**Kick-off: small six-axis industrial arm, high-speed, 3 kg payload**

Customers who load machines and assemble small parts need a fast six-axis arm for tight cells. We plan 400 a year.

Targets
- Payload: 3 kg at the tool flange, gripper included, in every pose.
- Reach: at least 630 mm from the vertical turning axis to the wrist centre.
- Speed: at least 220°/s on base, shoulder and elbow, 330°/s on forearm roll and wrist bend, 500°/s at the flange.
- Travel: base ±150°, roll ±170°, bend ±110°, flange ±320°.
- Repeatability: ±0.05 mm.
- Mass: at most 60 kg, with whatever joins it to the table and with its plugs.
- Floor space: 560 × 360 mm for everything that stands still, plugs in, before the cables bend.
- Base, shoulder and elbow need mechanical end stops. The arm must hold its pose when power fails.
- Indoor use, with dust and light oil mist. Nothing loose may snag on fixtures.
- Any motor must be replaceable with the arm on its mounting.

Interfaces
- Tool flange: ISO 9409-1-31.5-4-M5.
- Foot: four M10 bolts on a 195 mm square, with locating faces 116 mm from the turning axis, in front and on one side.
- Customers' tables have M6 threads at 100 mm pitch.
- Our existing controller supplies six 200 V servo axes and 24 V for brakes.
- At the forearm the user needs a dozen 24 V, 0.5 A signal wires and two air lines at 6 bar.

We have lathes, machining centres, a large router, grinding, sheet-metal work, welding, polymer printing, paint and assembly. Foundries, forges, moulders, die casters, extruders, heat treaters and drive and bearing makers supply us.

# The design

**1. What the arm must carry**

I set 100 mm from base axis to shoulder, 290 mm to the elbow and 300 mm along the forearm, whose line lies 85 mm above the elbow axis. Reach is 100 + 290 + √(300² + 85²) = 702 mm. The flange is 80 mm beyond the wrist centre.

The worst steady load is on the shoulder, with the arm level and straight. With estimated link masses it is 9.81 × (4.1×0.145 + 8.6×0.29 + 5.1×0.50 + 1.5×0.62 + 3×0.68) = 84 N m. This case sizes the arm.

**2. Reducers without backlash**

At 780 mm, a good planetary gearhead with 3 arcmin of play moves the flange by 0.7 mm. The target is ±0.05 mm, so all six axes get strain-wave gears.

| Axis | Motor, gearing | Steady need | Rated / peak, N m | Speed |
|---|---|---|---|---|
| S, base | 400 W, 101:1 | none | 87 / 217 | 250°/s |
| L, shoulder | 400 W, 121:1 | 84 | 87 / 217 | 245°/s |
| U, elbow | 200 W, 100:1 | about 27 | 44.6 / 107 | 300°/s |
| R, roll | 50 W, 80:1 | about 3 | 8.9 / 26 | 375°/s |
| B, bend | 50 W, 80:1 | about 3 | 7.8 / 23 | 375°/s |
| T, flange | 50 W, 50:1 | none if centred | 5.4 / 16 | 600°/s |

With its axis moving alone, every motor stays within 5,000 rpm: L turns at 245 / 6 × 121 = 4,940 rpm. Bending at full speed can add 375 / 6 = 63 rpm to T's motor, so T must then turn slightly slower.

S and L use hat-type units, whose large crossed roller bearing lies round the flexspline. S allows 580 N m of tilt against an estimated 400; L allows 258 against 215. The next size for L is 142 mm over its flange and would not enter the Ø124 shoulder barrel.

**3. One arm beside the drives, not a fork**

Motor L ends 170 mm to the near side of the centre plane, and the lower arm's box occupies 126 to 170 mm on the far side. A fork would need a second arm outside the motor, about 44 mm more width and a second bearing to align. I use a single arm and close it with a cover, so that it twists as a box.

**4. The roll drive above the elbow drive**

With the forearm in line with the elbow axis, drive R (89 + 14 + 37 = 140 mm long) would start ahead of the 61 mm barrel and use 201 of the forearm's 300 mm. The 85 mm offset lets it lie above and behind drive U instead.

**5. Wrist motors in the forearm**

An 89 mm motor on the wrist would stand far out of a nose about 63 mm wide. Motors B and T lie crosswise in the forearm and drive 1:1 belts; mitre gears turn the T drive through the bend. Bending therefore also turns the T input, which the controller must correct. B runs between a 60 × 78 and a 40 × 52 bearing, T on a 30 × 55 crossed roller bearing.

**6. Cables that roll round the joints**

Outside hoses would snag. Hollow drives for a 21 mm bundle would push the motors off their axes and add belts. Instead the harness makes a loop round S, L, U and R at radii of 86, 44, 38.5 and 31.5 mm; its bend rolls along as the joint turns. Clamps, printed guides and ties hold the ends.

Sixteen leads run from the base into the turret. Those for the elbow, the wrist and the user line part at five keyed connectors in the lower arm; the air tubes run through, and the earth wire ends there. Sixteen user wires and two air tubes end at a plate on the forearm.

**7. Castings for the housings**

At 400 a year, thirteen parts are sand-cast in A356. The turret from solid would need a block of about 337 × 284 × 274 mm, some 70 kg. Die casting needs steel tools for every part and cannot form the turret's cored rooms. The castings are tempered to T6 before machining. Walls are about 7 to 9 mm in the base, 7 mm in turret and elbow, 6 mm in the forearm and 4 mm in covers; faces carry 2 mm of stock.

**8. Steel under the joint screws**

An M10 class 12.9 screw at 39 kN presses 39,000 / 106 mm² = 370 MPa under its head, too much for the casting. Laser-cut steel rings 3 mm thick spread this load at S, L, U and the forearm.

The eight M8 screws of L, at about 25 kN each on a 42 mm circle, hold 8 × 25 × 0.15 × 21 = 630 N m by friction, against 217. The arm's trunnion, 66 mm outside with a wall just under 4 mm, sees about 10 MPa of shear, and about 19 MPa of bending at 215 N m of tilt; the harness slot beside it is not in these figures, nor is fatigue; both must be worked out before release.

**9. End stops and mounting**

A dog under the turret meets a steel bar at 171.6° each way, and the bar leans on polyurethane buffers. L meets pads 3° past each limit. At U the controller's limit and the brake alone would not be a mechanical stop, so a cast dog on the lower arm, 22 mm wide, meets polyurethane pads on a lug of the elbow housing, also 3° past each limit.

At 300°/s about 1.5 kg m² turns with U and carries 21 J; while a pad yields 7 mm, the drive at its peak adds 107 × 0.09 = 10 J. The push then reaches about 2 × 31 / 0.007 = 8.9 kN, and bends the dog's root with about 110 MPa, where the casting yields at about 165 MPa. This leaves out the notch, as the root has no radius yet, and the dog's 12 mm ear, which the push twists with 8.9 × 21 = 187 N m; both must be added, and the ear thickened if it yields.

A 320 × 320 × 10 steel plate joins the foot to the table with ten M6 screws. At 400 N m, the two rear screws share 400 / 0.3 = 1.3 kN.

**Making**
- Castings: cast, temper, machine, mask the fits, paint.
- Adapters and wrist housings: turn or mill from 6061-T6.
- Shafts, flanges and seal sleeves: turn from C45; harden the fast seals' lands and the roll seal's; grind seal lands and bearing seats.
- Plates, pressure rings, shims and gaskets: laser-cut.
- Harness guard, holder and guides: print in PA12 powder.
- Buy: motors with brake and absolute encoder, reducers, bearings, seals, belts, mitre gears and connectors.

**Assembly**
1. Build drives S, L and R on the bench. Fit S to the turret, then the turret to the base.
2. Bolt the base to its plate; fit drive L, stop pads and harness guard.
3. Build the elbow with drives U and R, the stop pads and the roll shaft.
4. Join lower arm, elbow and forearm through their pressure rings.
5. Build the wrist, hang it in the fork, shim its bearings and tension the belts by sliding the motor plates.
6. Lay, clamp and connect the harness; fit the connector panel.
7. Grease, close the covers and set the encoder zeros with pins and key.

**Service**

Motor S lifts out through the deck with its carrier. Motors L and U leave through their cups once their shaft screws are released through plugs in the lower arm. Their brakes go with them, so the forearm must first rest on a prop, or the arm can drop. R leaves under the rear cap, B and T under the forearm covers.

**Check against the brief**
- Payload 3 kg: to be tested. By estimated masses, without harness and grease, L holds 84 of its 87 N m with the load's centre at the flange. With the centre 100 mm further out it needs 84.4 + 2.9 = 87.3 N m, which is a miss. Harness and grease must be added, and the buyer asked how far out the centre lies; above 87 N m, L needs a larger reducer and barrel.
- Reach: met, 702 mm against 630.
- Speeds: met by gearing, 245°/s or more on the main axes (220 asked), 375°/s on roll and bend (330), 600°/s at the flange (500). Cycle times are to be tested.
- Travel: met, ±170° base (±150° asked), ±190° roll (±170°), ±125° bend (±110°), ±360° flange (±320°).
- Repeatability: to be tested.
- Mass: met, 53.6 kg of 60, with plate and plugs.
- Floor space: met, 505 × 320 mm within 560 × 360.
- End stops: fitted at S, L and U, but the push on S's bar and L's pads at full speed is still to be worked out. A run into U's pads at full speed is still to be tested.
- Holding without power: to be tested. L needs 84 / 121 = 0.7 N m at its brake, whose own torque must be had from the maker.
- Dust and mist: to be tested. Covers have gaskets or sealant, and the user plate has a gasket, as its window would let mist into the forearm; but the running gaps round the turret's skirt and the lower arm's two joints have no seal. Each needs one, which isn't in the model yet.
- No snagging: met for the arm's own leads, which run inside. The customer's lines from the forearm plate to the gripper lie outside, and need clips on the forearm's M4 pads, still to be drawn.
- Motor replacement: met, though L and U require breaking the lower arm cover's sealant.
- Tool flange, foot, table and controller interfaces: met, with four M5 on 31.5 mm, four M10 on 195 mm, faces at 116 mm, M6 at 100 mm and six 200 V motors.
- User lines: met, 16 wires against 12, and two air tubes at 6 bar.

**Weak spots**
- With the arm drawn in, the rotor and wave generator of S, about 2 kg m² at the joint, use most of its torque.
- The tilt on U's bearing at the peak of S is still to be worked out against the maker's limit, and tested; if it is over, U needs a larger unit.
- Harness life is to be tested.
- Some small heavy places in the castings have no riser or chill of their own; the first castings should be X-rayed there and at the lower arm cover's screw lands, and chills added where pores show.

design.py (build123d, millimetres) builds the pieces and their assembly, and ends with product, the parts list, where each made piece names the folder of its shop programs. Its other words: bodies: what moves as one, the first standing still; joins: how the copies of a body hold; joints: a tree, each at 0 in the pose drawn; couples: gears, screws, belts and cables; cables: drawn only; order: each copy with the way it comes from, and how far; show: about six seconds of the product at work; stands: false if it is held, hung or bolted down; mounted: what a wall, door or bench holds; yearly: how many are made in a year; spec: the ratings, loads, sizes and flows of such a product; drives: what moves each axis; tools: tool points with their payload. Part 1 of 6:

FILE: design.py
import math
from collections import namedtuple
from functools import cache

from build123d import *


# ================================================================ Axes and pose
PLATE_T, TABLE_Z = 10, 8.4  # the table screws reach so far into the table
SHOULDER = (100, 300)  # axis L: ahead of axis S, above the foot
ARM_LENGTH = 290  # axis L to axis U
ELBOW = (0, -85)  # axis U, seen from the forearm line
WRIST = (300, 0)  # axis B, along the forearm line
FLANGE_X = 80  # axis B to the tool flange
POSE_L, POSE_U, POSE_B = -45, -67, 22  # L leans forward, U and B lift, for positive angles
RANGES = {"S": (-170, 170), "L": (-45, 150), "U": (-82, 210), "R": (-190, 190), "B": (-125, 125), "T": (-360, 360)}

TABLE = Pos(0, 0, TABLE_Z)
FOOT = TABLE * Pos(0, 0, PLATE_T)  # frame of base and turret
ARM = FOOT * Pos(SHOULDER[0], 0, SHOULDER[1]) * Rot(0, POSE_L, 0)  # lower arm, z along it
UPPER = ARM * Pos(0, 0, ARM_LENGTH) * Rot(0, -POSE_U, 0) * Pos(0, 0, -ELBOW[1])  # elbow housing and forearm, x along axis R
HAND = UPPER * Pos(WRIST[0], 0, 0) * Rot(0, -POSE_B, 0)  # wrist, x along axis T

# ================================================================ Shop sizes
STOCK = 2  # machining stock on castings
PRINT = 18  # how far a core reaches past its opening
WALL, COVER_WALL = 7, 4
GASKET_T, SQUEEZE = 0.5, 1.2  # as fitted; how much thicker the sheet is
LEAD_IN = 0.5
TIGHT, SNUG, K5 = 0.02, 0.01, 0.006  # interference: rings that carry an axis; other rings in their bores; small rings on their shafts
SLIP, SPIGOT_PLAY = 0.02, 0.1  # clearance: what centres a gear or a dowel, or is bonded; a spigot in its register, which the screws then clamp
NIP, FLOAT = 0.3, 0.4  # along an axis: by how much a clamped bearing ring stands proud; the room behind one that floats
PITCH = {3: 0.5, 4: 0.7, 5: 0.8, 6: 1, 8: 1.25, 10: 1.5, 12: 1.75, 18: 1.5}  # M18 is fine
CLEAR = {3: 3.4, 4: 4.5, 5: 5.5, 6: 6.6, 8: 9, 10: 11}
ORIGIN = (0, 0)

# A machined feature looks along its "way". Places on X faces are (y, z), on Y faces (x, z), on Z faces (x, y).
Flat = namedtuple("Flat", "name way level low high")
Bore = namedtuple("Bore", "name way at d top floor cored fit", defaults=(False,))
Boss = namedtuple("Boss", "name way at d top floor cast")
Groove = namedtuple("Groove", "name way at d top floor outer corner")
Pocket = namedtuple("Pocket", "name way corners top floor")
Slot = namedtuple("Slot", "name way at arc top floor")  # arc: radius, width, from, to
BackFace = namedtuple("BackFace", "name way at d level bore")  # cut from behind, through a bore
Holes = namedtuple("Holes", "name kind way level at d depth")  # kind: drill, blind, tap, tap through, ream, ream through, sink


def polar(r, angle, centre=ORIGIN):
    return centre[0] + r * math.cos(math.radians(angle)), centre[1] + r * math.sin(math.radians(angle))


def ring(pcd, count, start=0, centre=ORIGIN):
    return [polar(pcd / 2, start + 360 * k / count, centre) for k in range(count)]


def grid(us, vs):
    return [(u, v) for u in us for v in vs]


def shifted(points, by):
    return [(p[0] + by[0], p[1] + by[1], *p[2:]) for p in points]


def inset(corners, by):
    """An outline is a list of circles (u, v, r), anticlockwise, joined by tangents; r is negative in a hollow."""
    return [(u, v, r - by) for u, v, r in corners]


def oblong(u0, v0, u1, v1, r):
    return [(u0 + r, v0 + r, r), (u1 - r, v0 + r, r), (u1 - r, v1 - r, r), (u0 + r, v1 - r, r)]


def eased(rim, r, share=0.08):
    """The crown of a cup: round, with only a trace of the corner that its rim has."""
    (_, _, big), (u, v, small) = rim
    return [(0, 0, r), (u * share, v * share, r - (big - small) * share)]


def around(centre, r):
    return (centre[0] - r, centre[1] - r), (centre[0] + r, centre[1] + r)


# ================================================================ Bought drive parts
Motor = namedtuple("Motor", "side length brake encoder flange pilot pilot_h pcd screw screws shaft shaft_l collar collar_l end_screw")
MOTOR_400 = Motor(60, 164, 40, 30, 6, 50, 3, 70, 5, 4, 11, 30, 14, 4, 4)
MOTOR_200 = MOTOR_400._replace(length=136)
MOTOR_50 = Motor(40, 89, 28, 20, 4, 30, 2.5, 46, 4, 2, 6, 18, 8, 3, 3)
SOCKET_RISE, PLUG_H, PLUG_W, PLUG_L = 2, 6, 10, 14  # the keyed plugs on a motor's side
KEY_B, KEY_L, KEY_DEPTH, KEY_END = 4, 10, 2.5, 2  # DIN 6885 A on the 11 mm shafts
FLAT_R, FLAT_L, SET_SCREW_L = 2.5, 10, 4  # flat on the 6 mm shafts

Reducer = namedtuple("Reducer", "od flange_t pcd screw screws start body pilot pitch_d length out_d out_pcd out_screw out_screws out_depth bore dowel_r hub_back motor")
REDUCER_32 = Reducer(142, 27, 132, 5, 12, 15, 110, 114, 81.3, 57, 78, 55, 10, 8, 15, 26, 34, 6, MOTOR_400)  # its bearing carries the whole arm: 580 N m of tilt allowed, 400 asked at the peak of L in the worst pose
REDUCER_25 = Reducer(110, 22, 102, 4, 12, 15, 85, 88, 63.5, 46, 58, 42, 8, 8, 12, 20, 25.5, 6, MOTOR_400)  # 258 N m of tilt allowed, 215 asked at the peak of S in the worst pose
REDUCER_20 = Reducer(93, 8, 82, 5, 8, 22.5, 72, 56, 50.8, 38, 48, 32, 6, 8, 11, 18, 20.5, 6, MOTOR_200)
REDUCER_17 = Reducer(79, 8, 71, 4, 6, 0, 63, 48, 43.2, 37, 40, 27, 5, 6, 9.5, 12, 14.5, 4, MOTOR_50)
# U and R have cup units. S and L have hat units, whose larger bearing lies round the flexspline: the brim is screwed to the seat, and the circular spline turns, with an output flange on it.
Hat = namedtuple("Hat", "brim spline pcd seal sink")
HATS = {REDUCER_32: Hat(4, (28, 42), 100, 86, 9.2), REDUCER_25: Hat(3, (24, 34), 77, 66, 8)}
HAT_SCREWS, HAT_THREAD, HAT_PILOT_H, HAT_HUB = 16, 12, 1.5, (24, 17)  # the wave generator's hub: outside, and the recess for the end washer
PILOT_H, CORD, GROOVE_W, GROOVE_H = 3, 1.5, 2, 1.2  # input pilot; O-ring cord and groove
REGISTER = 2  # depth of the recess that centres an output
DOWEL_D, DOWEL_L = 4, 12
# The heads of the output screws bear on a steel pressure ring: its outside and bore, and the web under it.
PRESSURE_T, PRESSURE_RINGS, OUTPUT_WEB = 3, {REDUCER_32: (74, 36), REDUCER_25: (55, 29), REDUCER_20: (43, 21)}, {"S": 14, "L": 15, "U": 12}

CUP_OD, CUP_W, CUP_PCD, CUP_PD, CUP_DEPTH = 50, 6, 44, 35.6, 18.5  # cup component set 14
CUP_BOSS, CUP_BOSS_T, CUP_BORE, CUP_BOSS_PCD, CUP_HUB, CUP_HUB_TOP, CUP_SET_Z = 23, 3, 11, 17, 14.6, 10.5, 8
CUP_SCREWS, CUP_BOSS_SCREWS = ring(CUP_PCD, 6), ring(CUP_BOSS_PCD, 6, 30)
CUP_DOWELS, CUP_DOWEL_D, CUP_DOWEL_L = ring(18.5, 2), 3, 8

B685, B696, B6808, B6812, CROSSED = (5, 11, 5), (6, 15, 5), (40, 52, 7), (60, 78, 10), (30, 55, 10)  # bore, outside, width
SEAL_17, SEAL_10, SEAL_40, SEAL_60 = (17, 30, 7), (10, 18, 4), (40, 50, 4), (60, 80, 8)
SEAL_BEND, SEAL_6, SEAL_8 = (40, 47, 4), (6, 12, 2), (8, 12, 3)

BELT_PITCH, BELT_W, PULLEY_TEETH, PULLEY_W, PULLEY_RIM = 3, 6, 24, 9, 26  # HTD 3M
BELT_B_TEETH, BELT_T_TEETH = 94, 123
MITRE_TEETH, MITRE_MODULE, MITRE_BACK, MITRE_FACE, MITRE_HUB, MITRE_SET = 20, 1, 20, 4.5, 16, 16.5


def output_screws(unit, centre=ORIGIN):
    return ring(unit.out_pcd, unit.out_screws, 180 / unit.out_screws, centre)


def flange_screws(unit, centre=ORIGIN):
    return ring(unit.pcd, unit.screws, unit.start, centre)


def spline_screws(unit):
    return ring(HATS[unit].pcd, HAT_SCREWS)


def seal_bores(unit):
    """O-rings at the seat and at the output."""
    return unit.pilot + 3, unit.bore + 3


def motor_screws(motor, centre=ORIGIN):
    return ring(motor.pcd, motor.screws, 45, centre)


# ================================================================ Motor adapters and shaft parts
# A turned piece is (outside, inside), each a row of (diameter, from, to) along z. z = 0 is the reducer's seat.
ADAPTER_T, ADAPTER_SPIGOT, ADAPTER_25_FLANGE, ADAPTER_20_FLANGE, ADAPTER_17_T = 22, 84, 10, 14, 14
ADAPTER_20_D, ADAPTER_20_PCD, ADAPTER_20_ROOM, ADAPTER_25_ROOM = 107, 96, 50, 61
SEAL_17_Z, SEAL_10_Z, GREASE_Z, GREASE_20_Z = -16, -9.5, -5, -6
PORT_D, PORT_R, PORT_17_R, GREASE_17_Z, FITTING_L, FITTING_STUD = 6, 35.5, 25.5, -6, 12, 5  # grease ports beside the motor
DUCT_D, DUCT_R, DUCT_SEAL = 3, 45.5, (3, 1)  # a drilled duct, sealed where it crosses from casting to adapter
L_DUCT, U_DUCT = -1, 1  # the side of the adapter on which the duct arrives; the tube has the other
PILOT_RECESS = -PILOT_H - 0.2


def motor_side_rows(motor):
    pilot_top = motor.pilot_h - ADAPTER_T + 0.5
    return [(motor.pilot, -ADAPTER_T, pilot_top), (24, pilot_top, SEAL_17_Z), (SEAL_17[1], SEAL_17_Z, -8.5)]


def grease_ways(rim, level, end):
    """Two ways are drilled from the rim, where they are plugged, to opposite sides of the wave generator."""
    return [h for way, face in (("+Y", rim), ("-Y", -rim)) for h in (Holes("grease port", "tap", way, face, [(0, level)], 5, 7.2), Holes("grease way", "blind", way, face, [(0, level)], 3.5, rim - end))]


def grease_ports(outside, room, flange, side, level):
    """One way is reached by a duct from the casting, the other by a tube."""
    duct = [(0, side * DUCT_R)]
    return [Holes("end port", "tap", "-Z", -ADAPTER_T, [(0, -side * PORT_R)], PORT_D, ADAPTER_T + level - 2 * PITCH[PORT_D]), Holes("duct", "blind", "-Z", -flange, duct, DUCT_D, flange + level),
            Holes("duct seal", "sink", "-Z", -flange, duct, 5.5, 0.75 * DUCT_SEAL[1]), *grease_ways(outside / 2, level, room / 2 - 0.5)]


ADAPTER_25 = ([(ADAPTER_SPIGOT - SPIGOT_PLAY, -ADAPTER_T, -ADAPTER_25_FLANGE), (REDUCER_25.od, -ADAPTER_25_FLANGE, 0), (REDUCER_25.pilot - SLIP, 0, HAT_PILOT_H)],
              [*motor_side_rows(REDUCER_25.motor), (ADAPTER_25_ROOM, -8.5, HAT_PILOT_H)])
ADAPTER_20 = ([(ADAPTER_SPIGOT - SPIGOT_PLAY, -ADAPTER_T, -ADAPTER_20_FLANGE), (ADAPTER_20_D, -ADAPTER_20_FLANGE, 0)],
              [*motor_side_rows(REDUCER_20.motor), (ADAPTER_20_ROOM, -8.5, PILOT_RECESS), (REDUCER_20.pilot, PILOT_RECESS, 0)])
ADAPTER_20_MOUNT = [polar(ADAPTER_20_PCD / 2, a) for a in (0, 45, 135, 180, 225, 315)]
ADAPTER_20_SINK = 5.5
ADAPTER_MOTOR_HOLES = Holes("motor screws", "tap", "-Z", -ADAPTER_T, motor_screws(MOTOR_400), 5, 11.5)
ADAPTER_25_CUTS = [Holes("reducer screws", "drill", "+Z", 0, flange_screws(REDUCER_25), CLEAR[REDUCER_25.screw], ADAPTER_25_FLANGE), ADAPTER_MOTOR_HOLES,
                   *grease_ports(REDUCER_25.od, ADAPTER_25_ROOM, ADAPTER_25_FLANGE, L_DUCT, GREASE_Z)]
ADAPTER_20_CUTS = [Holes("housing screws", "drill", "+Z", 0, ADAPTER_20_MOUNT, CLEAR[5], ADAPTER_20_FLANGE), Holes("screw heads", "sink", "+Z", 0, ADAPTER_20_MOUNT, 9.2, ADAPTER_20_SINK),
                   Holes("reducer screws", "tap", "+Z", 0, flange_screws(REDUCER_20), 5, 9.5), ADAPTER_MOTOR_HOLES, *grease_ports(ADAPTER_20_D, ADAPTER_20_ROOM, ADAPTER_20_FLANGE, U_DUCT, GREASE_20_Z)]
# Motor S stands on a carrier, and lifts out through the deck with it and with its wave generator; the adapter stays on the reducer.
ADAPTER_32_FLANGE, ADAPTER_32_SPIGOT, CARRIER_D, CARRIER_SPIGOT, CARRIER_Z = 10, 112, 108, 82, -14
CARRIER_SCREWS, CARRIER_PORTS = [polar(48.5, a) for a in (60, 120, 240, 300)], grid([0], (PORT_R, -PORT_R))
ADAPTER_32 = ([(ADAPTER_32_SPIGOT - SPIGOT_PLAY, CARRIER_Z, -ADAPTER_32_FLANGE), (REDUCER_32.od, -ADAPTER_32_FLANGE, 0), (REDUCER_32.pilot - SLIP, 0, HAT_PILOT_H)],
              [(CARRIER_SPIGOT + 2 * GROOVE_W, CARRIER_Z, CARRIER_Z + GROOVE_H), (CARRIER_SPIGOT, CARRIER_Z + GROOVE_H, PILOT_RECESS), (CARRIER_SPIGOT + 4, PILOT_RECESS, HAT_PILOT_H)])
ADAPTER_32_CUTS = [Holes("reducer screws", "drill", "-Z", -ADAPTER_32_FLANGE, flange_screws(REDUCER_32), CLEAR[REDUCER_32.screw], ADAPTER_32_FLANGE), Holes("carrier screws", "tap", "-Z", CARRIER_Z, CARRIER_SCREWS, 5, 9.3)]
CARRIER = ([(CARRIER_D, -ADAPTER_T, CARRIER_Z), (CARRIER_SPIGOT - 2 * SLIP, CARRIER_Z, GREASE_Z)], [*motor_side_rows(MOTOR_400), (56, -8.5, GREASE_Z)])
CARRIER_CUTS = [Holes("screws", "drill", "-Z", -ADAPTER_T, CARRIER_SCREWS, CLEAR[5], ADAPTER_T + CARRIER_Z), ADAPTER_MOTOR_HOLES,
                Holes("grease ports", "tap through", "-Z", -ADAPTER_T, CARRIER_PORTS, PORT_D, ADAPTER_T + GREASE_Z)]
ADAPTER_17 = ([(REDUCER_17.od, -ADAPTER_17_T, 0)],
              [(MOTOR_50.pilot, -ADAPTER_17_T, -11), (14, -11, SEAL_10_Z), (SEAL_10[1], SEAL_10_Z, -5), (36, -5, PILOT_RECESS), (REDUCER_17.pilot, PILOT_RECESS, 0)])
ADAPTER_17_PORTS = grid([0], (-PORT_17_R, PORT_17_R))  # inlet and outlet
ADAPTER_17_CUTS = [Holes("reducer screws", "drill", "-Z", -ADAPTER_17_T, flange_screws(REDUCER_17), CLEAR[4], ADAPTER_17_T), Holes("motor screws", "tap", "-Z", -ADAPTER_17_T, motor_screws(MOTOR_50), 4, 7.2),
                   Holes("end ports", "tap", "-Z", -ADAPTER_17_T, ADAPTER_17_PORTS, PORT_D, ADAPTER_17_T + GREASE_17_Z - 1.5), *grease_ways(REDUCER_17.od / 2, GREASE_17_Z, 14)]
SLEEVE_17 = ([(SEAL_17[0], MOTOR_400.collar_l - ADAPTER_T, -REDUCER_25.hub_back)], [(11.03, MOTOR_400.collar_l - ADAPTER_T, -REDUCER_25.hub_back)])
SLEEVE_10 = ([(SEAL_10[0], MOTOR_50.collar_l - ADAPTER_17_T, -REDUCER_17.hub_back)], [(6.03, MOTOR_50.collar_l - ADAPTER_17_T, -REDUCER_17.hub_back)])
END_WASHER_16 = ([(16, 0, 2.5)], [(CLEAR[4], 0, 2.5)])
END_WASHER_10 = ([(10, 0, 2)], [(CLEAR[3], 0, 2)])


def flange_shoulder(unit):
    return unit.length - 2 * REGISTER


def output_flange_rows(unit):
    """A lip centres it on the circular spline, and its spigot centres the next link; the O-ring lies in the mouth of its bore."""
    face, shoulder, seal = HATS[unit].spline[1], flange_shoulder(unit), unit.length - GROOVE_H
    return ([(unit.body + 4, face - REGISTER, shoulder), (unit.out_d - SLIP, shoulder, unit.length)],
            [(unit.body, face - REGISTER, face), (unit.bore, face, seal), (seal_bores(unit)[1] + 2 * CORD, seal, unit.length)])


def output_flange_cuts(unit):
    hat, shoulder = HATS[unit], flange_shoulder(unit)
    return [Holes("spline screws", "drill", "+Z", shoulder, spline_screws(unit), CLEAR[unit.screw], shoulder - hat.spline[1]), Holes("screw heads", "sink", "+Z", shoulder, spline_screws(unit), hat.sink, unit.screw),
            Holes("output screws", "tap through", "+Z", unit.length, output_screws(unit), unit.out_screw, unit.out_depth), Holes("dowel", "ream", "+Z", unit.length, [(unit.dowel_r, 0)], DOWEL_D + SLIP, DOWEL_L / 2 + 1)]


# ================================================================ Adapter plate and base
PLATE_SIDE, TABLE_PITCH = 320, 100
TABLE_SCREWS = [(x * TABLE_PITCH, y * TABLE_PITCH) for x, y in grid(*[(-1.5, -0.5, 0.5, 1.5)] * 2) if x > 1 or abs(y) > 1]
FOOT_SIDE, FOOT_T, FOOT_SEAT, FOOT_BOLTS = 220, 12, 11, grid(*[(-97.5, 97.5)] * 2)
PLATE_CUTS = [Holes("table screws", "drill", "+Z", PLATE_T, TABLE_SCREWS, CLEAR[6], PLATE_T), Holes("foot bolts", "tap through", "+Z", PLATE_T, FOOT_BOLTS, 10, PLATE_T)]
DATUM, DATUM_W = 116, 60  # locating faces, front and near side
DRUM_R, DRUM_TOP, TROUGH_R, FLOOR_T = 113, 148, 103, 14
BOX_BACK, BOX_HALF, BOX_BOTTOM, BOX_TOP, BOX_FRAME = -220, 102, 2, 118, 16
BOX_PLAN = [(BOX_BACK - PRINT - 4, -BOX_HALF), (-150, -BOX_HALF), (-110, -86), (-50, -86), (-50, 86), (-110, 86), (-150, BOX_HALF), (BOX_BACK - PRINT - 4, BOX_HALF)]
BOX_OPENING = oblong(-88, 15, 88, 105, 6)
PANEL_SCREWS = grid((-94.5, 0, 94.5), (8.5, 111.5)) + grid((-94.5, 94.5), (32, 88))
S_OUTPUT_Z, PEDESTAL_R, S_RECESS_D = 30, 52, PRESSURE_RINGS[REDUCER_32][0] + 2
S_WEB_Z = S_OUTPUT_Z - OUTPUT_WEB["S"]
# A dog under the turret's skirt meets a steel bar at 171.6 degrees each way; the bar stands in a pocket, and leans into one of two thick buffers
STOP_X, STOP_BAR, STOP_Z, STOP_TOP = -124, (15, 18), 58, 146
BUFFER, STOP_POCKET_HALF, S_DOG_R, S_DOG_W = (16, 22, BOX_TOP - STOP_Z), 10, 115, 16
STOP_POCKET = oblong(STOP_X - STOP_POCKET_HALF, -STOP_BAR[1] / 2 - BUFFER[1], STOP_X + STOP_POCKET_HALF, STOP_BAR[1] / 2 + BUFFER[1], 2)
# At an axis's zero a pin passes through a reamed guide into a reamed hole in the next link
PIN_D, SMALL_PIN_D, PIN_DEPTH, TAB_PLUG = 6, 4, 8, (-152, 0)
EARTH_X, BASE_EARTH, LUG_T, LUG_TUBE, LUG_END = -196, (8, 20), 1.6, 4.2, 14  # earth screw and its ring terminal
SCALE_L, SCALE_W, SCALE_T, SCALE_PITCH, SCALE_HOLE_V = 26, 12, 1, 14, -2
SCALE_SCREWS, TICK_W, TICK_DEPTH = grid((-SCALE_PITCH / 2, SCALE_PITCH / 2), [0]), 0.2, 0.3
SCALE_TICKS = [(2 * k, 2.5 if k == 0 else 4.5, 7.5) for k in range(-5, 6)]
BOX_SCALE_X = -182
S_LOOP_R, S_LOOP_Z, TRUNK_D, BRANCH_D, CLIP_REACH = 86, 90, 21, 18, 7.5  # harness: its loop, the clips' sizes and their screws
CLIP_W, CLIP_T, CLIP_LINER = 12, 0.8, 1.5
TIE_W, TIE_T, TIE_HEAD = 3.6, 1, (6, 4)
BASE_CLIP_ANGLE, TURRET_CLIP_ANGLE = 225, 140
BASE_CLIP = polar(S_LOOP_R - TRUNK_D / 2 - CLIP_REACH, BASE_CLIP_ANGLE)
BASE_CUTS = [
    Flat("foot", "-Z", 0, (-114, -119), (119, 115)),
    Bore("screw recess", "-Z", ORIGIN, S_RECESS_D, S_WEB_Z - STOCK, S_WEB_Z, 0),
    Holes("foot bolts", "drill", "-Z", 0, FOOT_BOLTS, CLEAR[10], FOOT_T),
    Holes("locating holes 12 H7", "ream through", "-Z", 0, [(-73, -97), (-73, 99)], 12, FOOT_T),
    Holes("locating hole 6 H7", "ream through", "-Z", 0, [(77, -97)], 6, FOOT_T),
    Holes("output screws", "drill", "-Z", S_WEB_Z, output_screws(REDUCER_32), CLEAR[10], OUTPUT_WEB["S"] + 5),
    Bore("pedestal", "+Z", ORIGIN, 2 * PEDESTAL_R + 4, S_OUTPUT_Z + REGISTER + STOCK, S_OUTPUT_Z + REGISTER, 0),
    Bore("register of reducer S", "+Z", ORIGIN, REDUCER_32.out_d, S_OUTPUT_Z + REGISTER, S_OUTPUT_Z, 0, True),
    Holes("bolt seats", "sink", "+Z", FOOT_T, FOOT_BOLTS, 22, FOOT_T - FOOT_SEAT),
    Holes("dowel", "ream", "+Z", S_OUTPUT_Z, [(REDUCER_32.dowel_r, 0)], DOWEL_D, DOWEL_L / 2),
    Holes("zeroing hole", "ream", "+Z", BOX_TOP, [TAB_PLUG], PIN_D, PIN_DEPTH),
    Holes("scale plate", "tap through", "+Z", BOX_TOP, grid([BOX_SCALE_X], (-SCALE_PITCH / 2, SCALE_PITCH / 2)), 3, WALL),
    Holes("harness clip", "tap", "+Z", FLOOR_T, [BASE_CLIP], 5, 8),
    Flat("panel face", "-X", BOX_BACK, (-BOX_HALF - 1, 0), (BOX_HALF + 1, BOX_TOP + 1)),
    Holes("panel screws", "tap", "-X", BOX_BACK, PANEL_SCREWS, 4, 9.5),
    Holes("earth screw", "tap", "-X", EARTH_X, [BASE_EARTH], 4, 8),
    Flat("front locating face", "+X", DATUM, (-DATUM_W / 2 - 1, -3), (DATUM_W / 2 + 1, FOOT_T + 1)),
    Flat("side locating face", "-Y", -DATUM, (-DATUM_W / 2 - 1, -3), (DATUM_W / 2 + 1, FOOT_T + 1)),
]

# ---------------------------------------------------------------- Connector panel; places are (y, z)
PANEL_T, PANEL_GASKET_T = 4, 1
PANEL_IN = BOX_BACK - PANEL_GASKET_T
PANEL_OUT = PANEL_IN - PANEL_T
PANEL_OUTLINE = oblong(-100, 3, 100, 117, 4)
MAIN_SOCKETS = [(-68, 60), (-20, 60)]  # power, encoders: rectangular size 10B
SOCKET_W, SOCKET_H, SOCKET_FLANGE_H, SOCKET_FLANGE_T, SOCKET_DEPTH, SOCKET_BACK, HOOD_END = 42, 74, 93, 4, 18, 12, 80
SOCKET_CUTOUT, SOCKET_SCREWS = (35, 65), grid((-16, 16), (-41.5, 41.5))
CODE_D, CODE_L, CODE_REACH, CODE_CORNERS = 4, 12, 6, [grid((-13.5, 13.5), [v]) for v in (28.5, -28.5)]  # coding pins in the inserts' corners
GLAND_DROP, GLAND_D, GLAND_L, LATCH_PEG, LATCH_PIVOT, MAIN_CABLE_D = -14, 34, 26, 10, 36, 16
USER_D, USER_FLANGE, USER_FLANGE_T, USER_NECK, USER_L, USER_BACK, USER_PINS, USER_FIXING = 31.75, 38, 2, 5, 16, 12, 6, grid(*[(-14.7, 14.7)] * 2)  # MIL-5015 shell size 20
USER_PITCH, USER_HOLE = 25.4 / 18, 32.3  # 1 1/4-18 UNEF
UNION_D, UNION_HEX, UNION_L, UNION_BACK, G_EIGHTH = 10, 14, 12, 12, 9.73
PANEL_USER, PANEL_UNIONS = (66, 82), grid([70], (26, 48))
BOARD_AT, BOARD_SIZE, BOARD_T, BOARD_HOLES, STANDOFF_H, STANDOFF_STUD = (23, 80), (32, 46), 1.6, [(-11, -18), (11, 18)], 6, 3
BOARD_PLUGS = {"J1": (4, -16), "J2": (4, -7), "J3": (-5, 16)}  # battery, spare battery, backup line
BATTERY_AT, CELL_D, CELL_L = (23, 34), 14.5, 25  # two half-AA cells side by side
HOLDER_T, HOLDER_W, HOLDER_FOOT, HOLDER_TAB, HOLDER_SCREWS = 1, 16, 9, 8, grid((-20.5, 20.5), [0])
PANEL_CUTS = [Holes("socket screws", "tap through", "+Z", PANEL_T, [p for at in MAIN_SOCKETS for p in shifted(SOCKET_SCREWS, at)], 4, PANEL_T),
              Holes("board, battery holder and user socket", "tap through", "+Z", PANEL_T, shifted(BOARD_HOLES, BOARD_AT) + shifted(HOLDER_SCREWS, BATTERY_AT) + shifted(USER_FIXING, PANEL_USER), 3, PANEL_T)]

# ================================================================ Turret
SKIRT_R, SKIRT_BOTTOM, SKIRT_EDGE, TURRET_FLOOR, FLOOR_WALL = 142, 134, 153, 177, 8
TOWER_R, TOWER_HALF, TOWER_CORNER, DECK_Z, FIN_T = 114, 88, 36, 278, 9
DECK_EDGE_Z, FIN_INSIDE = DECK_Z - 0.5, (FIN_T + 2 - TOWER_HALF, TOWER_HALF - FIN_T - 2)
FIN_SLOPE = [(-68, DECK_EDGE_Z), (70, 354)]
NECK_R, NECK_BORE_R, NECK_FLANGE_R, NECK_FLANGE_H = 63, 56.5, REDUCER_32.od / 2, 20
S_DRIVE_Z = S_OUTPUT_Z + REDUCER_32.length
S_SEAT_Z = S_DRIVE_Z + ADAPTER_32_FLANGE
BARREL_R, FLARE_R, FLARE_Y, BARREL_NEAR, BARREL_FAR = 62, 70, (48, 66), -112, 113
BULKHEAD_T, CHAMBER_R, MOUTH_D = 14, 55.5, 128
L_SEAT_Y = 6
L_DRIVE_Y = L_SEAT_Y + ADAPTER_25_FLANGE
L_OUTPUT_Y = L_DRIVE_Y + REDUCER_25.length
# A smooth tube with a lip keeps the harness loop off the casting, the reducer and the stop. Its ear is screwed to the stop lug, and the loop is tied to its saddle
GUARD_D, GUARD_BORE, GUARD_PLAY, GUARD_Y, GUARD_LIP, GUARD_LIP_Y = 111, 108, 0.2, (43, 122), 69, (59, 60.5)
GUARD_WINDOW, GUARD_WINDOW_Y, GUARD_EAR, GUARD_EAR_Y = (226, 266), (GUARD_LIP_Y[1], 81), (59.4, 9, 233, 247), (91, 94)
GUARD_SCREWS = [polar(GUARD_EAR[0], angle, SHOULDER) for angle in GUARD_EAR[2:]]
L_LOOP_R, L_LOOP_Y, SADDLE_ANGLE, SADDLE_X, SADDLE_L, SADDLE_T = 44, 70, 275, (6, 10.5), 12, 1.2
SADDLE = Rot(0, -SADDLE_ANGLE, 0) * Pos(L_LOOP_R, L_LOOP_Y, 0)  # z runs along the harness, x outward
SADDLE_TIE, SADDLE_TIE_D = SADDLE * Pos(SADDLE_T / 2, 0, 0), BRANCH_D + SADDLE_T
# Outside that tube a dog on the lower arm meets a long pad 3 degrees past each end of the range; a lug stands between the two pads
DOG_ANGLES, DOG_END, STOP_PAD_R, STOP_PAD_SPAN, L_LUG_Y = (87, 138), 68, (56, 63.8), 26, (66, 98)
L_LUG_ANGLES = (DOG_ANGLES[1] - RANGES["L"][0] + 3 + STOP_PAD_SPAN, 360 + DOG_ANGLES[0] - RANGES["L"][1] - 3 - STOP_PAD_SPAN)
L_ZERO_ANGLE, L_ZERO_Y, L_ZERO_R = 65, 106, FLARE_R + 1.5
L_ZERO = Rot(0, -L_ZERO_ANGLE, 0)  # x runs along the pin
SHOULDER_RIM = [(0, 0, BARREL_R), (-50, -68, 12)]
SHOULDER_CROWN, SHOULDER_END = eased(SHOULDER_RIM, 54), -182
SHOULDER_SCREWS = ring(111, 4)
CUP_SEAT = 8  # screw seats above a cup's rim
DECK_SEAT, DECK_COVER_T = DECK_Z - STOCK, 2
DECK_COVER = [(21, -65, 7), (29, -40, 7), (29, 40, 7), (21, 65, 7), (-58, 65, 7), (-20, 0, 79), (-58, -65, 7)]
DECK_OPENING = [(10, -46, 10), (21.5, -36, 10), (21.5, 36, 10), (10, 46, 10), (-48, 46, 10), (-30, 0, 58), (-48, -46, 10)]
DECK_SCREWS = grid((-58, 21), (-65, 65))
PAD_X, PAD_Z, PAD_W, PAD_Y = (-60, -30), (192, 232), 16, 94
GREASE_UNIONS, GREASE_BOSS_Y = [(0, 194), (0, 230)], -90  # outlet and inlet of S
GREASE_THREAD, GREASE_STUD, GREASE_NOSE = 12, 8, 16
TAB_PLAN, TAB_TOP, TAB_GUIDE_Z, GUIDE_R = [(-130, -44), (-130, 44), (-167, 14), (-167, -14)], 146, BOX_TOP + 3, 8
BARREL_SCALE_Y, BARREL_SCALE_Z = 103, SHOULDER[1] + FLARE_R + 1
BARREL_PLUGS, L_RIB_Y = grid([SHOULDER[0]], (-12, -38)), -48  # outlet and inlet of L
TURRET_SLOT, EDGING_T = (S_LOOP_R, 29, 170, 220), 1.2  # harness way in the floor, with a rubber edging: radius, width, from, to
TURRET_CLIP = polar(S_LOOP_R - BRANCH_D / 2 - CLIP_REACH, TURRET_CLIP_ANGLE)
NECK_CLIP, NECK_CLIP_Y = (0, S_LOOP_Z + TRUNK_D / 2 + CLIP_REACH), TRUNK_D / 2 + CLIP_LINER + CLIP_T - S_LOOP_R  # a pad for the clip at the end of loop S
TURRET_CUTS = [
    Flat("seat of drive S", "-Z", S_SEAT_Z, *around(ORIGIN, NECK_FLANGE_R + 1)),
    Bore("bore of drive S", "-Z", ORIGIN, ADAPTER_32_SPIGOT, S_SEAT_Z, S_SEAT_Z + NECK_FLANGE_H, ADAPTER_32_SPIGOT - 2 * STOCK, True),
    Holes("screws of drive S", "tap", "-Z", S_SEAT_Z, flange_screws(REDUCER_32), REDUCER_32.screw, 14.5),
    Holes("zeroing guide", "ream through", "-Z", TAB_GUIDE_Z, [TAB_PLUG], PIN_D, TAB_TOP - TAB_GUIDE_Z),
    Flat("shoulder face", "+Y", BARREL_FAR, *around(SHOULDER, FLARE_R + 2)),
    Bore("mouth", "+Y", SHOULDER, MOUTH_D, BARREL_FAR, L_LUG_Y[1] + 1, MOUTH_D - 3),
    Bore("seat of the guard", "+Y", SHOULDER, GUARD_D + GUARD_PLAY, L_LUG_Y[1], L_SEAT_Y + STOCK, GUARD_BORE),
    Slot("seat of the guard's ear", "+Y", SHOULDER, GUARD_EAR, L_LUG_Y[1], GUARD_EAR_Y[0]),
    Bore("seat of drive L", "+Y", SHOULDER, GUARD_D + GUARD_PLAY, L_SEAT_Y + STOCK, L_SEAT_Y, ADAPTER_SPIGOT - 2 * STOCK),
    Bore("bore of drive L", "+Y", SHOULDER, ADAPTER_SPIGOT, L_SEAT_Y, L_SEAT_Y - BULKHEAD_T - 1, ADAPTER_SPIGOT - 2 * STOCK, True),
    Holes("screws of drive L", "tap through", "+Y", L_SEAT_Y, flange_screws(REDUCER_25, SHOULDER), REDUCER_25.screw, BULKHEAD_T),
    Holes("grease duct", "blind", "+Y", L_SEAT_Y, [polar(DUCT_R, 90, SHOULDER)], DUCT_D, L_SEAT_Y - BARREL_PLUGS[0][1]),
    Holes("far pads", "tap", "+Y", PAD_Y, grid(PAD_X, PAD_Z), 5, 7.5),
    Holes("guard screws", "tap", "+Y", GUARD_EAR_Y[0], GUARD_SCREWS, 4, 8.5),
    Flat("cup face", "-Y", BARREL_NEAR, (SHOULDER[0] - 64, SHOULDER[1] - 82), (SHOULDER[0] + 64, SHOULDER[1] + 64)),
    Holes("cup screws", "tap", "-Y", BARREL_NEAR, shifted(SHOULDER_SCREWS, SHOULDER), 4, 9),
    Holes("near pads", "tap", "-Y", -PAD_Y, grid(PAD_X, PAD_Z), 5, 7.5),
    Holes("loop clip", "tap", "-Y", NECK_CLIP_Y, [NECK_CLIP], 5, 8),
    Holes("grease unions", "tap through", "-Y", GREASE_BOSS_Y, GREASE_UNIONS, GREASE_THREAD, 11),
    Holes("grease fitting", "tap", "-Y", L_RIB_Y, [polar(DUCT_R, 90, SHOULDER)], PORT_D, BARREL_PLUGS[1][1] - L_RIB_Y - 2),
    Pocket("cover seat", "+Z", inset(DECK_COVER, -1), DECK_Z, DECK_SEAT),
    Holes("cover screws", "tap through", "+Z", DECK_SEAT, DECK_SCREWS, 4, 8),
    Holes("zeroing plug", "tap", "+Z", TAB_TOP, [TAB_PLUG], 8, 9),
    Holes("plug seats", "sink", "+Z", SHOULDER[1] + BARREL_R, BARREL_PLUGS, 14, 1),
    Holes("barrel plugs", "tap", "+Z", SHOULDER[1] + BARREL_R - 1, BARREL_PLUGS, 6, 7.5),
    Holes("ways under the plugs", "blind", "+Z", SHOULDER[1] + BARREL_R - 1, BARREL_PLUGS, DUCT_D + 1, BARREL_R + 1 - DUCT_R),
    Holes("shoulder scale plate", "tap", "+Z", BARREL_SCALE_Z, grid((SHOULDER[0] - SCALE_PITCH / 2, SHOULDER[0] + SCALE_PITCH / 2), [BARREL_SCALE_Y]), 3, 4.8),
    Holes("harness clip", "tap through", "+Z", TURRET_FLOOR, [TURRET_CLIP], 5, FLOOR_WALL),
    Holes("tab scale plate", "tap", "-X", TAB_PLAN[2][0], grid((-SCALE_PITCH / 2, SCALE_PITCH / 2), [TAB_TOP - 4]), 3, 6),
]
TURRET_ZERO_PLACE, TURRET_ZERO_CUTS = Pos(SHOULDER[0], 0, SHOULDER[1]) * L_ZERO, [Holes("zeroing guide", "ream through", "+X", L_ZERO_R, [(L_ZERO_Y, 0)], SMALL_PIN_D, L_ZERO_R - MOUTH_D / 2)]

# ================================================================ Lower arm; places are (x, z)
ARM_TOP = (0, ARM_LENGTH)
ARM_OUTLINE = [(0, 0, 65), (199, 100, -150), (199, 205, -150), (*ARM_TOP, 59), (-199, 205, -150), (-199, 100, -150)]
ARM_BACK, ARM_FLOOR, ARM_SEAM, ARM_CROWN = 126, 137, 148, 170
ARM_TROUGH = [(0, 0, 57), (116, 105, -80), (116, 195, -80), (*ARM_TOP, 51), (-116, 195, -80), (-116, 105, -80)]
ARM_SCREWS = [(s * x, z) for x, z in ((40, -40), (47, 38), (41, 108), (41, 192), (49, 276), (22, 336)) for s in (-1, 1)]
ARM_COVER_SEAT = 12
# The cover lies metal to metal on flange sealant. Two dowels place it, one in a hole and one in a slot, and a notch beside each takes the blade that lifts it
ARM_DOWELS, ARM_DOWEL_D, ARM_DOWEL_L, ARM_DOWEL_BOSS, PRY_X, PRY_H = grid([-41.5], (82, 224)), 5, 14, 6, -49.5, 1.5
ARM_LUG, ARM_PLUG, ARM_LUG_Y, ARM_GUIDE_Y = [(-24, 332, 10), (24, 332, 10), (0, 368, 14)], (0, 368), 138, 104
# The guide of that lug's zeroing pin is also the stop dog of axis U. It meets a pad 3 degrees past each end of the range; a lug on the elbow housing stands between the two pads
U_DOG, U_DOG_ANGLE, U_PAD_SPAN = oblong(-11, -8, 11, 8, 3), 8.6, 13  # the angle is half the dog's width, seen from axis U
U_LUG_R, U_LUG_Y = (67, 87), (72, 118)
U_LUG_ANGLES = (90 - RANGES["U"][0] + U_DOG_ANGLE + 3 + U_PAD_SPAN, 450 - RANGES["U"][1] - U_DOG_ANGLE - 3 - U_PAD_SPAN)
U_SEAT_Y = 8
U_DRIVE_Y = U_SEAT_Y + ADAPTER_20_FLANGE
U_OUTPUT_Y = U_DRIVE_Y + REDUCER_20.length
L_TRUNNION_R, U_TRUNNION_R, TRUNNION_WALL, TRUNNION_ROOT = 33, 27, 4.5, 4  # a radius leads each trunnion into the floor
L_WEB_Y, U_WEB_Y = L_OUTPUT_Y + OUTPUT_WEB["L"], U_OUTPUT_Y + OUTPUT_WEB["U"]
ACCESS_D, ACCESS_L = 18, 8  # a plug in each web; the key reaches the end screw of the motor's shaft through it
L_HUB_D, L_HUB_BORE, L_HUB_Y, U_HUB_D, U_HUB_BORE, U_HUB_Y = MOUTH_D - 2, GUARD_D + 2, L_LUG_Y[1] + 2, 108, 99, 102
U_LOOP_R, U_LOOP_Y, ARM_LOOP_Y = 38.5, 67, 116
# Each loop leaves the arm through a printed guide in a milled slot. The leads are laid in through its slit, and a tie draws it shut on them
Guide = namedtuple("Guide", "centre r middle hand")
GUIDES = {"L": Guide(ORIGIN, L_LOOP_R, 197, 1), "U": Guide(ARM_TOP, U_LOOP_R, 148, -1)}
GUIDE_WALL, GUIDE_SLIT, GUIDE_W, GUIDE_PLAY, GUIDE_SPAN, GUIDE_EAR, GUIDE_EAR_T = 1, 6, 21, 0.2, (-10, 10.5), 26.5, 3
GUIDE_WAY = [(26.5, ARM_LOOP_Y, 0), (15, 118.3, 0), (5, 125, 0), (-8, 138, 0.5), (-17, 146.8, 2.5), (-21, 150, 3.9), (-28, 153.2, 6.6), (-37, 154.5, 9.6)]  # toward the loop, y, toward the axis
GUIDE_TIE, GUIDE_END = 4, 5  # at which of these points its tie lies, and the guide ends


def guide_angle(guide, distance):
    return guide.middle + guide.hand * math.degrees(distance / guide.r)


def guide_arc(guide, width, span=GUIDE_SPAN):
    return guide.r, width, *sorted(guide_angle(guide, distance) for distance in span)


GUIDE_SCREWS = [polar(guide.r, guide_angle(guide, GUIDE_EAR), guide.centre) for guide in GUIDES.values()]
ARM_SCALES, ARM_BACK_HOLES = (86, 215), grid((-39, 39), [69])
ARM_PADS, ARM_PAD_Y, ARM_BACK_BOSS_R = [oblong(-30, 71, 30, 94, 4), oblong(-32, 201, 32, 230, 4)], ARM_BACK - 1.5, 6.5
ARM_CLIPS, ARM_EARTH, ARM_LINK_Z, ARM_BOSS_Y = grid([BRANCH_D / 2 + CLIP_REACH], (84, 208)), (-21, 84), 137, 138
# The harness parts at five connectors, each small enough to be threaded through every way. No two have the same key, so a plug enters only its own socket.
# Places are (across, above the rib)
Link = namedtuple("Link", "leads at w h pitch poles key rating")
LINKS = {"U power": Link(("U power",), (28.5, 18.5), 14, 10, 4.2, 6, 2, "9 A 600 V"),
         "Wrist power": Link(("T power", "R power", "B power"), (-21.5, 18.5), 28, 7, 3, 18, -7.5, "5 A 250 V"),
         "User line": Link(("user",), (7, 18.5), 25, 7, 3, 16, 6, "5 A 250 V"),
         "Elbow encoder": Link(("U encoder", "R encoder"), (21, 6.5), 16, 6, 2, 14, -3, "1 A 50 V"),
         "Wrist encoder": Link(("T encoder", "B encoder"), (-21.5, 6.5), 18, 6, 2, 16, 4, "1 A 50 V")}
LINK_SPAN, LINK_BARB, LINK_SHROUD, LINK_KEY, AIR_SLOT = (-3, 14, 22), 0.6, 0.8, 0.6, [(-2.5, 10.5, 2.5), (2.5, 10.5, 2.5)]
LINK_WALL, LINK_FOOT_T, LINK_PLAY, LINK_SCREWS = (6.5, 8.5), 3, 0.1, grid((-6.5, 6.5), [0])

ARM_CUTS = [
    Flat("cover face", "+Y", ARM_SEAM, (-66, -66), (66, ARM_LENGTH + 60)),
    Bore("screw seat L", "+Y", ORIGIN, PRESSURE_RINGS[REDUCER_25][0] + 1, L_WEB_Y + STOCK, L_WEB_Y, 0),
    Bore("screw seat U", "+Y", ARM_TOP, PRESSURE_RINGS[REDUCER_20][0] + 1, U_WEB_Y + STOCK, U_WEB_Y, 0),
    Holes("cover screws", "tap", "+Y", ARM_SEAM, ARM_SCREWS, 4, 9.5),
    Holes("cover dowels", "ream", "+Y", ARM_SEAM, ARM_DOWELS, ARM_DOWEL_D, ARM_DOWEL_L / 2),
    *[Holes("access plugs", "tap through", "+Y", level, [at], ACCESS_D, OUTPUT_WEB[axis]) for axis, level, at in (("L", L_WEB_Y, ORIGIN), ("U", U_WEB_Y, ARM_TOP))],
    Holes("zeroing plug", "tap", "+Y", ARM_LUG_Y, [ARM_PLUG], 8, 9),
    Holes("harness clips", "tap", "+Y", ARM_BOSS_Y, ARM_CLIPS, 5, 7.6),
    *[Slot(f"harness way {axis}", "+Y", guide.centre, guide_arc(guide, GUIDE_W + GUIDE_PLAY), ARM_FLOOR + 3, ARM_BACK - TRUNNION_ROOT - 1) for axis, guide in GUIDES.items()],
    Holes("guide screws", "tap through", "+Y", ARM_FLOOR, GUIDE_SCREWS, 4, ARM_FLOOR - ARM_BACK + STOCK),
    Holes("harness holder and earth screw", "tap", "+Y", ARM_BOSS_Y, [*shifted(LINK_SCREWS, (0, ARM_LINK_Z)), ARM_EARTH], 4, 8.2),
    Flat("trunnion L", "-Y", L_OUTPUT_Y - REGISTER, *around(ORIGIN, L_TRUNNION_R + 3)),
    Flat("trunnion U", "-Y", U_OUTPUT_Y - REGISTER, *around(ARM_TOP, U_TRUNNION_R + 3)),
    Groove("room of harness loop L", "-Y", ORIGIN, 2 * L_TRUNNION_R, L_OUTPUT_Y - REGISTER, ARM_BACK, L_HUB_BORE, TRUNNION_ROOT),
    Groove("room of harness loop U", "-Y", ARM_TOP, 2 * U_TRUNNION_R, U_OUTPUT_Y - REGISTER, ARM_BACK, U_HUB_BORE, TRUNNION_ROOT),
    Bore("register of reducer L", "-Y", ORIGIN, REDUCER_25.out_d, L_OUTPUT_Y - REGISTER, L_OUTPUT_Y, 0, True),
    Bore("register of reducer U", "-Y", ARM_TOP, REDUCER_20.out_d, U_OUTPUT_Y - REGISTER, U_OUTPUT_Y, 0, True),
    Holes("output screws L", "drill", "-Y", L_OUTPUT_Y, output_screws(REDUCER_25), CLEAR[8], OUTPUT_WEB["L"]),
    Holes("output screws U", "drill", "-Y", U_OUTPUT_Y, output_screws(REDUCER_20, ARM_TOP), CLEAR[6], OUTPUT_WEB["U"]),
    Holes("dowel L", "ream", "-Y", L_OUTPUT_Y, [(REDUCER_25.dowel_r, 0)], DOWEL_D, DOWEL_L / 2),
    Holes("dowel U", "ream", "-Y", U_OUTPUT_Y, [(REDUCER_20.dowel_r, ARM_LENGTH)], DOWEL_D, DOWEL_L / 2),
    Holes("zeroing guide", "ream through", "-Y", ARM_GUIDE_Y, [ARM_PLUG], PIN_D, ARM_LUG_Y - ARM_GUIDE_Y),
    Holes("scale plates", "tap", "-Y", ARM_PAD_Y, grid((-SCALE_PITCH / 2, SCALE_PITCH / 2), ARM_SCALES), 3, 5),
    Holes("bracket holes", "tap", "-Y", ARM_PAD_Y, ARM_BACK_HOLES, 5, 10),
]
ARM_ZERO_CUTS = [Holes("zeroing hole", "ream through", "+X", L_HUB_D / 2 - 0.5, [(L_ZERO_Y, 0)], SMALL_PIN_D, (L_HUB_D - L_HUB_BORE) / 2 - 0.5)]
ARM_COVER_CUTS = [Holes("dowel", "ream", "-Y", ARM_SEAM, ARM_DOWELS[:1], ARM_DOWEL_D + SLIP, ARM_DOWEL_L / 2 + 0.5),
                  Pocket("dowel slot", "-Y", shifted([(0, z, (ARM_DOWEL_D + SPIGOT_PLAY) / 2) for z in (-1, 1)], ARM_DOWELS[1]), ARM_SEAM, ARM_SEAM + ARM_DOWEL_L / 2 + 0.5),
                  *[Pocket("pry notch", "-Y", [(PRY_X, z + dz, 3) for dz in (-2, 2)], ARM_SEAM, ARM_SEAM + PRY_H) for _, z in ARM_DOWELS]]

# ================================================================ Elbow housing
CASE_R, CASE_BACK, CASE_FRONT, CASE_BOTTOM = 69, -70, 91, -92
CASE_SECTION = [(-51, -74, 18), (51, -74, 18), (0, 0, CASE_R)]  # (y, z)
REAR_CROWN, REAR_END = [(-37, -64, 18), (37, -64, 18), (0, -6, 55)], -151
REAR_SCREWS, REAR_SEAT = grid((-54, 54), (25,)) + grid((-56, 56), (-79,)), 5
REAR_SCOOP, REAR_SCOOP_X = (0, 66, 16), -108  # the hollow in the cap's top
REAR_CAP_CUTS = [Pocket("pry notch", "+X", [(-CASE_R - 0.5, z, 3) for z in (-33, -30)], CASE_BACK - GASKET_T, CASE_BACK - GASKET_T - 3)]
ELBOW_R, ELBOW_FAR_R, ELBOW_NEAR, ELBOW_FAR = 61, 65, -115, 100
ELBOW_RIM = [(0, 0, ELBOW_R), (-48, 57, 13)]
ELBOW_CROWN, ELBOW_END = eased(ELBOW_RIM, 54), -146
ELBOW_SCREWS = [polar(54.5, a) for a in (70, 165, 250, 335)]
RING_SCREWS, RING_T, RING_SPIGOT = ring(121, 12, 15), 8, 113
R_SEAT_X, R_BULKHEAD_T = -34, 10
R_DRIVE_X = R_SEAT_X - REDUCER_17.flange_t
R_OUTPUT_X = R_DRIVE_X + REDUCER_17.length
COLLAR_R, COLLAR_SPIGOT, COLLAR_FACE, COLLAR_NOSE, COLLAR_SCREWS = 59, 94, 100, 107, ring(106, 8, 22.5)
SIDE_SEAT, SIDE_CROWN, SIDE_SCREW_SEAT = 52, 70, 4
SIDE_OUTLINE = [(18, 8, 6), (48, -25, 6), (74, -25, 6), (74, 47, 6), (18, 47, 6)]
SIDE_OPENING = [(31, 12, 6), (53, -12, 6), (61, -12, 6), (61, 34, 6), (31, 34, 6)]
SIDE_SCREWS = [c[:2] for c in SIDE_OUTLINE] + [(74, 11)]
RIBS, RIB_W, RIB_TOP = [(10, 36), (73, 24)], 14, 70.5  # fixing ribs: x, half the holes' spacing
DUCT_X, DUCT_SECTION = (-30, 7), [(40, -45), (96, -45), (96, -2), (58, 34), (40, 34)]
ZERO_LUG_W, ZERO_LUG_END, KEY_SLOT_W, KEY_SLOT_Z = 20, -84, 6, -79  # a straight key lies in both slots at the zero of R
U_ZERO, U_ZERO_BOSS_Y = (ELBOW[0], ELBOW[1] + ARM_PLUG[1] - ARM_LENGTH), 86
CASE_PLUG, CASE_BOSS_Z = (-60, 0), 57  # inlet of R
U_PLUGS, U_RIB_Y = grid([0], (U_SEAT_Y - BULKHEAD_T / 2, -30)), -40  # inlet and outlet of U, under the barrel
R_LOOP_R, R_ROOM_R = 31.5, 41
ELBOW_CLIP, ELBOW_CLIP_ANGLE = (34, -25), 25  # on bulkhead R
ELBOW_CUTS = [
    Flat("rear face", "-X", CASE_BACK, (-CASE_R - 1, CASE_BOTTOM - 1), (CASE_R + 1, CASE_R + 1)),
    Bore("seat of drive R", "-X", ORIGIN, REDUCER_17.od + 2, R_SEAT_X - STOCK, R_SEAT_X, REDUCER_17.body - 2 * STOCK),
    Bore("bore of drive R", "-X", ORIGIN, REDUCER_17.body, R_SEAT_X, R_SEAT_X + R_BULKHEAD_T + 1, REDUCER_17.body - 2 * STOCK, True),
    Holes("cap screws", "tap", "-X", CASE_BACK, REAR_SCREWS, 4, 8),
    Holes("screws of drive R", "tap through", "-X", R_SEAT_X, flange_screws(REDUCER_17), 4, R_BULKHEAD_T),
    Bore("collar face", "+X", ORIGIN, 2 * COLLAR_R + 4, CASE_FRONT + STOCK + 0.5, CASE_FRONT, COLLAR_SPIGOT - 2 * STOCK),
    Bore("collar bore", "+X", ORIGIN, COLLAR_SPIGOT, CASE_FRONT, 76, COLLAR_SPIGOT - 2 * STOCK, True),
    Holes("collar screws", "tap", "+X", CASE_FRONT, COLLAR_SCREWS, 4, 8.5),
    Holes("harness clip", "tap through", "+X", R_SEAT_X + R_BULKHEAD_T, [ELBOW_CLIP], 5, R_BULKHEAD_T + STOCK),
    Bore("ring face", "+Y", ELBOW, 2 * ELBOW_FAR_R + 2, ELBOW_FAR + STOCK, ELBOW_FAR, 2 * CHAMBER_R),  # within the stop lug
    Flat("zeroing face", "+Y", ELBOW_FAR, (-GUIDE_R - 3, U_ZERO[1] - GUIDE_R - 3), (GUIDE_R + 3, U_ZERO[1] + GUIDE_R + 3)),
    Bore("ring register", "+Y", ELBOW, RING_SPIGOT, ELBOW_FAR, ELBOW_FAR - 4, 2 * CHAMBER_R),
    Bore("seat of drive U", "+Y", ELBOW, ADAPTER_20_D + 1, U_SEAT_Y + STOCK, U_SEAT_Y, ADAPTER_SPIGOT - 2 * STOCK),
    Bore("bore of drive U", "+Y", ELBOW, ADAPTER_SPIGOT, U_SEAT_Y, U_SEAT_Y - BULKHEAD_T - 1, ADAPTER_SPIGOT - 2 * STOCK, True),
    Pocket("side cover seat", "+Y", inset(SIDE_OUTLINE, -1), SIDE_SEAT + STOCK, SIDE_SEAT),
    Holes("ring screws", "tap", "+Y", ELBOW_FAR, shifted(RING_SCREWS, ELBOW), 4, 9.5),
    Holes("screws of drive U", "tap through", "+Y", U_SEAT_Y, shifted(ADAPTER_20_MOUNT, ELBOW), 5, BULKHEAD_T),
    Holes("grease duct", "blind", "+Y", U_SEAT_Y, [polar(DUCT_R, 270, ELBOW)], DUCT_D, U_SEAT_Y - U_PLUGS[0][1]),
    Holes("zeroing hole", "ream", "+Y", ELBOW_FAR, [U_ZERO], PIN_D, PIN_DEPTH),
    Holes("side cover screws", "tap", "+Y", SIDE_SEAT, SIDE_SCREWS, 4, 8.6),
    Flat("cup face", "-Y", ELBOW_NEAR, (-63, ELBOW[1] - 63), (63, ELBOW[1] + 72)),
    Holes("cup screws", "tap", "-Y", ELBOW_NEAR, shifted(ELBOW_SCREWS, ELBOW), 4, 9),
    Holes("grease fitting", "tap", "-Y", U_RIB_Y, [polar(DUCT_R, 270, ELBOW)], PORT_D, U_PLUGS[1][1] - U_RIB_Y - 2),
    Holes("fixing ribs", "tap", "+Z", RIB_TOP, [(x, s * y) for x, y in RIBS for s in (-1, 1)], 4, 7.5),
    Holes("plug seat", "sink", "+Z", CASE_R, [CASE_PLUG], 14, 1),
    Holes("grease plug", "tap through", "+Z", CASE_R - 1, [CASE_PLUG], PORT_D, CASE_R - 1 - CASE_BOSS_Z),
    Holes("grease plug seats", "sink", "-Z", ELBOW[1] - ELBOW_R, U_PLUGS, 14, 1),
    Holes("grease plugs of U", "tap", "-Z", ELBOW[1] - ELBOW_R + 1, U_PLUGS, 6, 6.5),
    Holes("ways under the plugs", "blind", "-Z", ELBOW[1] - ELBOW_R + 1, U_PLUGS, DUCT_D + 1, ELBOW_R - 0.5 - DUCT_R),
    Pocket("key slot", "-Z", [(x, 0, KEY_SLOT_W / 2) for x in (93, 107)], ZERO_LUG_END, KEY_SLOT_Z),
]
ELBOW_RING = ([(RING_SPIGOT - 2 * SPIGOT_PLAY, -3, 0), (2 * ELBOW_FAR_R, 0, RING_T)], [(U_HUB_D + 2, -3, RING_T)])
ELBOW_RING_CUTS = [Holes("screws", "drill", "+Z", RING_T, RING_SCREWS, CLEAR[4], RING_T)]

# ---------------------------------------------------------------- Roll shaft and collar; z is the elbow housing's x
FORE_BACK, FORE_BACK_IN = 110, 118
ROLL_BEARING_Z, ROLL_WEB, ROLL_BORE, ROLL_END, ROLL_PCD = 83, 8, 38, FORE_BACK + REGISTER, 51
# The forearm's screws bear on a steel ring, on a pad that is faced from behind; a dowel at each end of the shaft keeps the zero of R
ROLL_SCREWS, ROLL_DOWEL, ROLL_SEAT, ROLL_RING = ring(ROLL_PCD, 6, 30), (ROLL_PCD / 2, 0), FORE_BACK_IN + 1, (61, 39)
ROLL_LAND = SEAL_60[0] - SPIGOT_PLAY / 2  # the seal's land is hardened, and lies below the bearing's seat, so that the bearing passes over it
COLLAR_RIB, SLEEVE_RIB = (ROLL_BEARING_Z + B6812[2] + FLOAT, COLLAR_NOSE - SEAL_60[2] - FLOAT), (FORE_BACK, ROLL_END)
COLLAR = ([(COLLAR_SPIGOT - SPIGOT_PLAY, ROLL_BEARING_Z - 1, CASE_FRONT), (2 * COLLAR_R, CASE_FRONT, COLLAR_FACE), (106, COLLAR_FACE, COLLAR_NOSE)],
          [(B6812[1] + SLIP, ROLL_BEARING_Z - 1, COLLAR_RIB[0]), (73, *COLLAR_RIB), (SEAL_60[1], COLLAR_RIB[1], COLLAR_NOSE)])
COLLAR_SCALE_R, ROLL_SHAFT_D = 54, 46
COLLAR_CUTS = [Holes("screw heads", "sink", "+Z", COLLAR_NOSE, COLLAR_SCREWS, 10, COLLAR_NOSE - COLLAR_FACE), Holes("screws", "drill", "+Z", COLLAR_FACE, COLLAR_SCREWS, CLEAR[4], COLLAR_FACE - CASE_FRONT),
               Pocket("seat of the scale plate", "+Z", oblong(-17, COLLAR_SCALE_R - 8.5, 17, COLLAR_R, 4), COLLAR_NOSE, COLLAR_FACE),
               Holes("scale plate", "tap", "+Z", COLLAR_FACE, shifted(SCALE_SCREWS, (0, COLLAR_SCALE_R)), 3, 5)]
ROLL_SHAFT = ([(ROLL_SHAFT_D, R_OUTPUT_X - REGISTER, 78), (65, 78, ROLL_BEARING_Z), (B6812[0] + TIGHT, ROLL_BEARING_Z, ROLL_BEARING_Z + B6812[2]), (ROLL_LAND, ROLL_BEARING_Z + B6812[2], ROLL_END)],
              [(REDUCER_17.out_d, R_OUTPUT_X - REGISTER, R_OUTPUT_X), (0, R_OUTPUT_X, R_OUTPUT_X + ROLL_WEB), (ROLL_BORE, R_OUTPUT_X + ROLL_WEB, SLEEVE_RIB[0]), (42, *SLEEVE_RIB)])
ROLL_WINDOW, ROLL_WINDOW_TURN = oblong(-15, 32, 15, 76, 8), 60  # the harness enters here, over a rubber edging
ROLL_SHAFT_CUTS = [Holes("output screws", "drill", "-Z", R_OUTPUT_X, output_screws(REDUCER_17), CLEAR[5], ROLL_WEB), Holes("forearm screws", "tap", "+Z", ROLL_END, ROLL_SCREWS, 5, 11.5),
                   Holes("output dowel", "ream through", "-Z", R_OUTPUT_X, [polar(REDUCER_17.dowel_r, -ROLL_WINDOW_TURN)], DOWEL_D, ROLL_WEB),
                   Holes("forearm dowel", "ream", "+Z", ROLL_END, [polar(ROLL_PCD / 2, -ROLL_WINDOW_TURN)], DOWEL_D, DOWEL_L / 2), Pocket("harness window", "+X", ROLL_WINDOW, ROLL_SHAFT_D / 2, 8)]
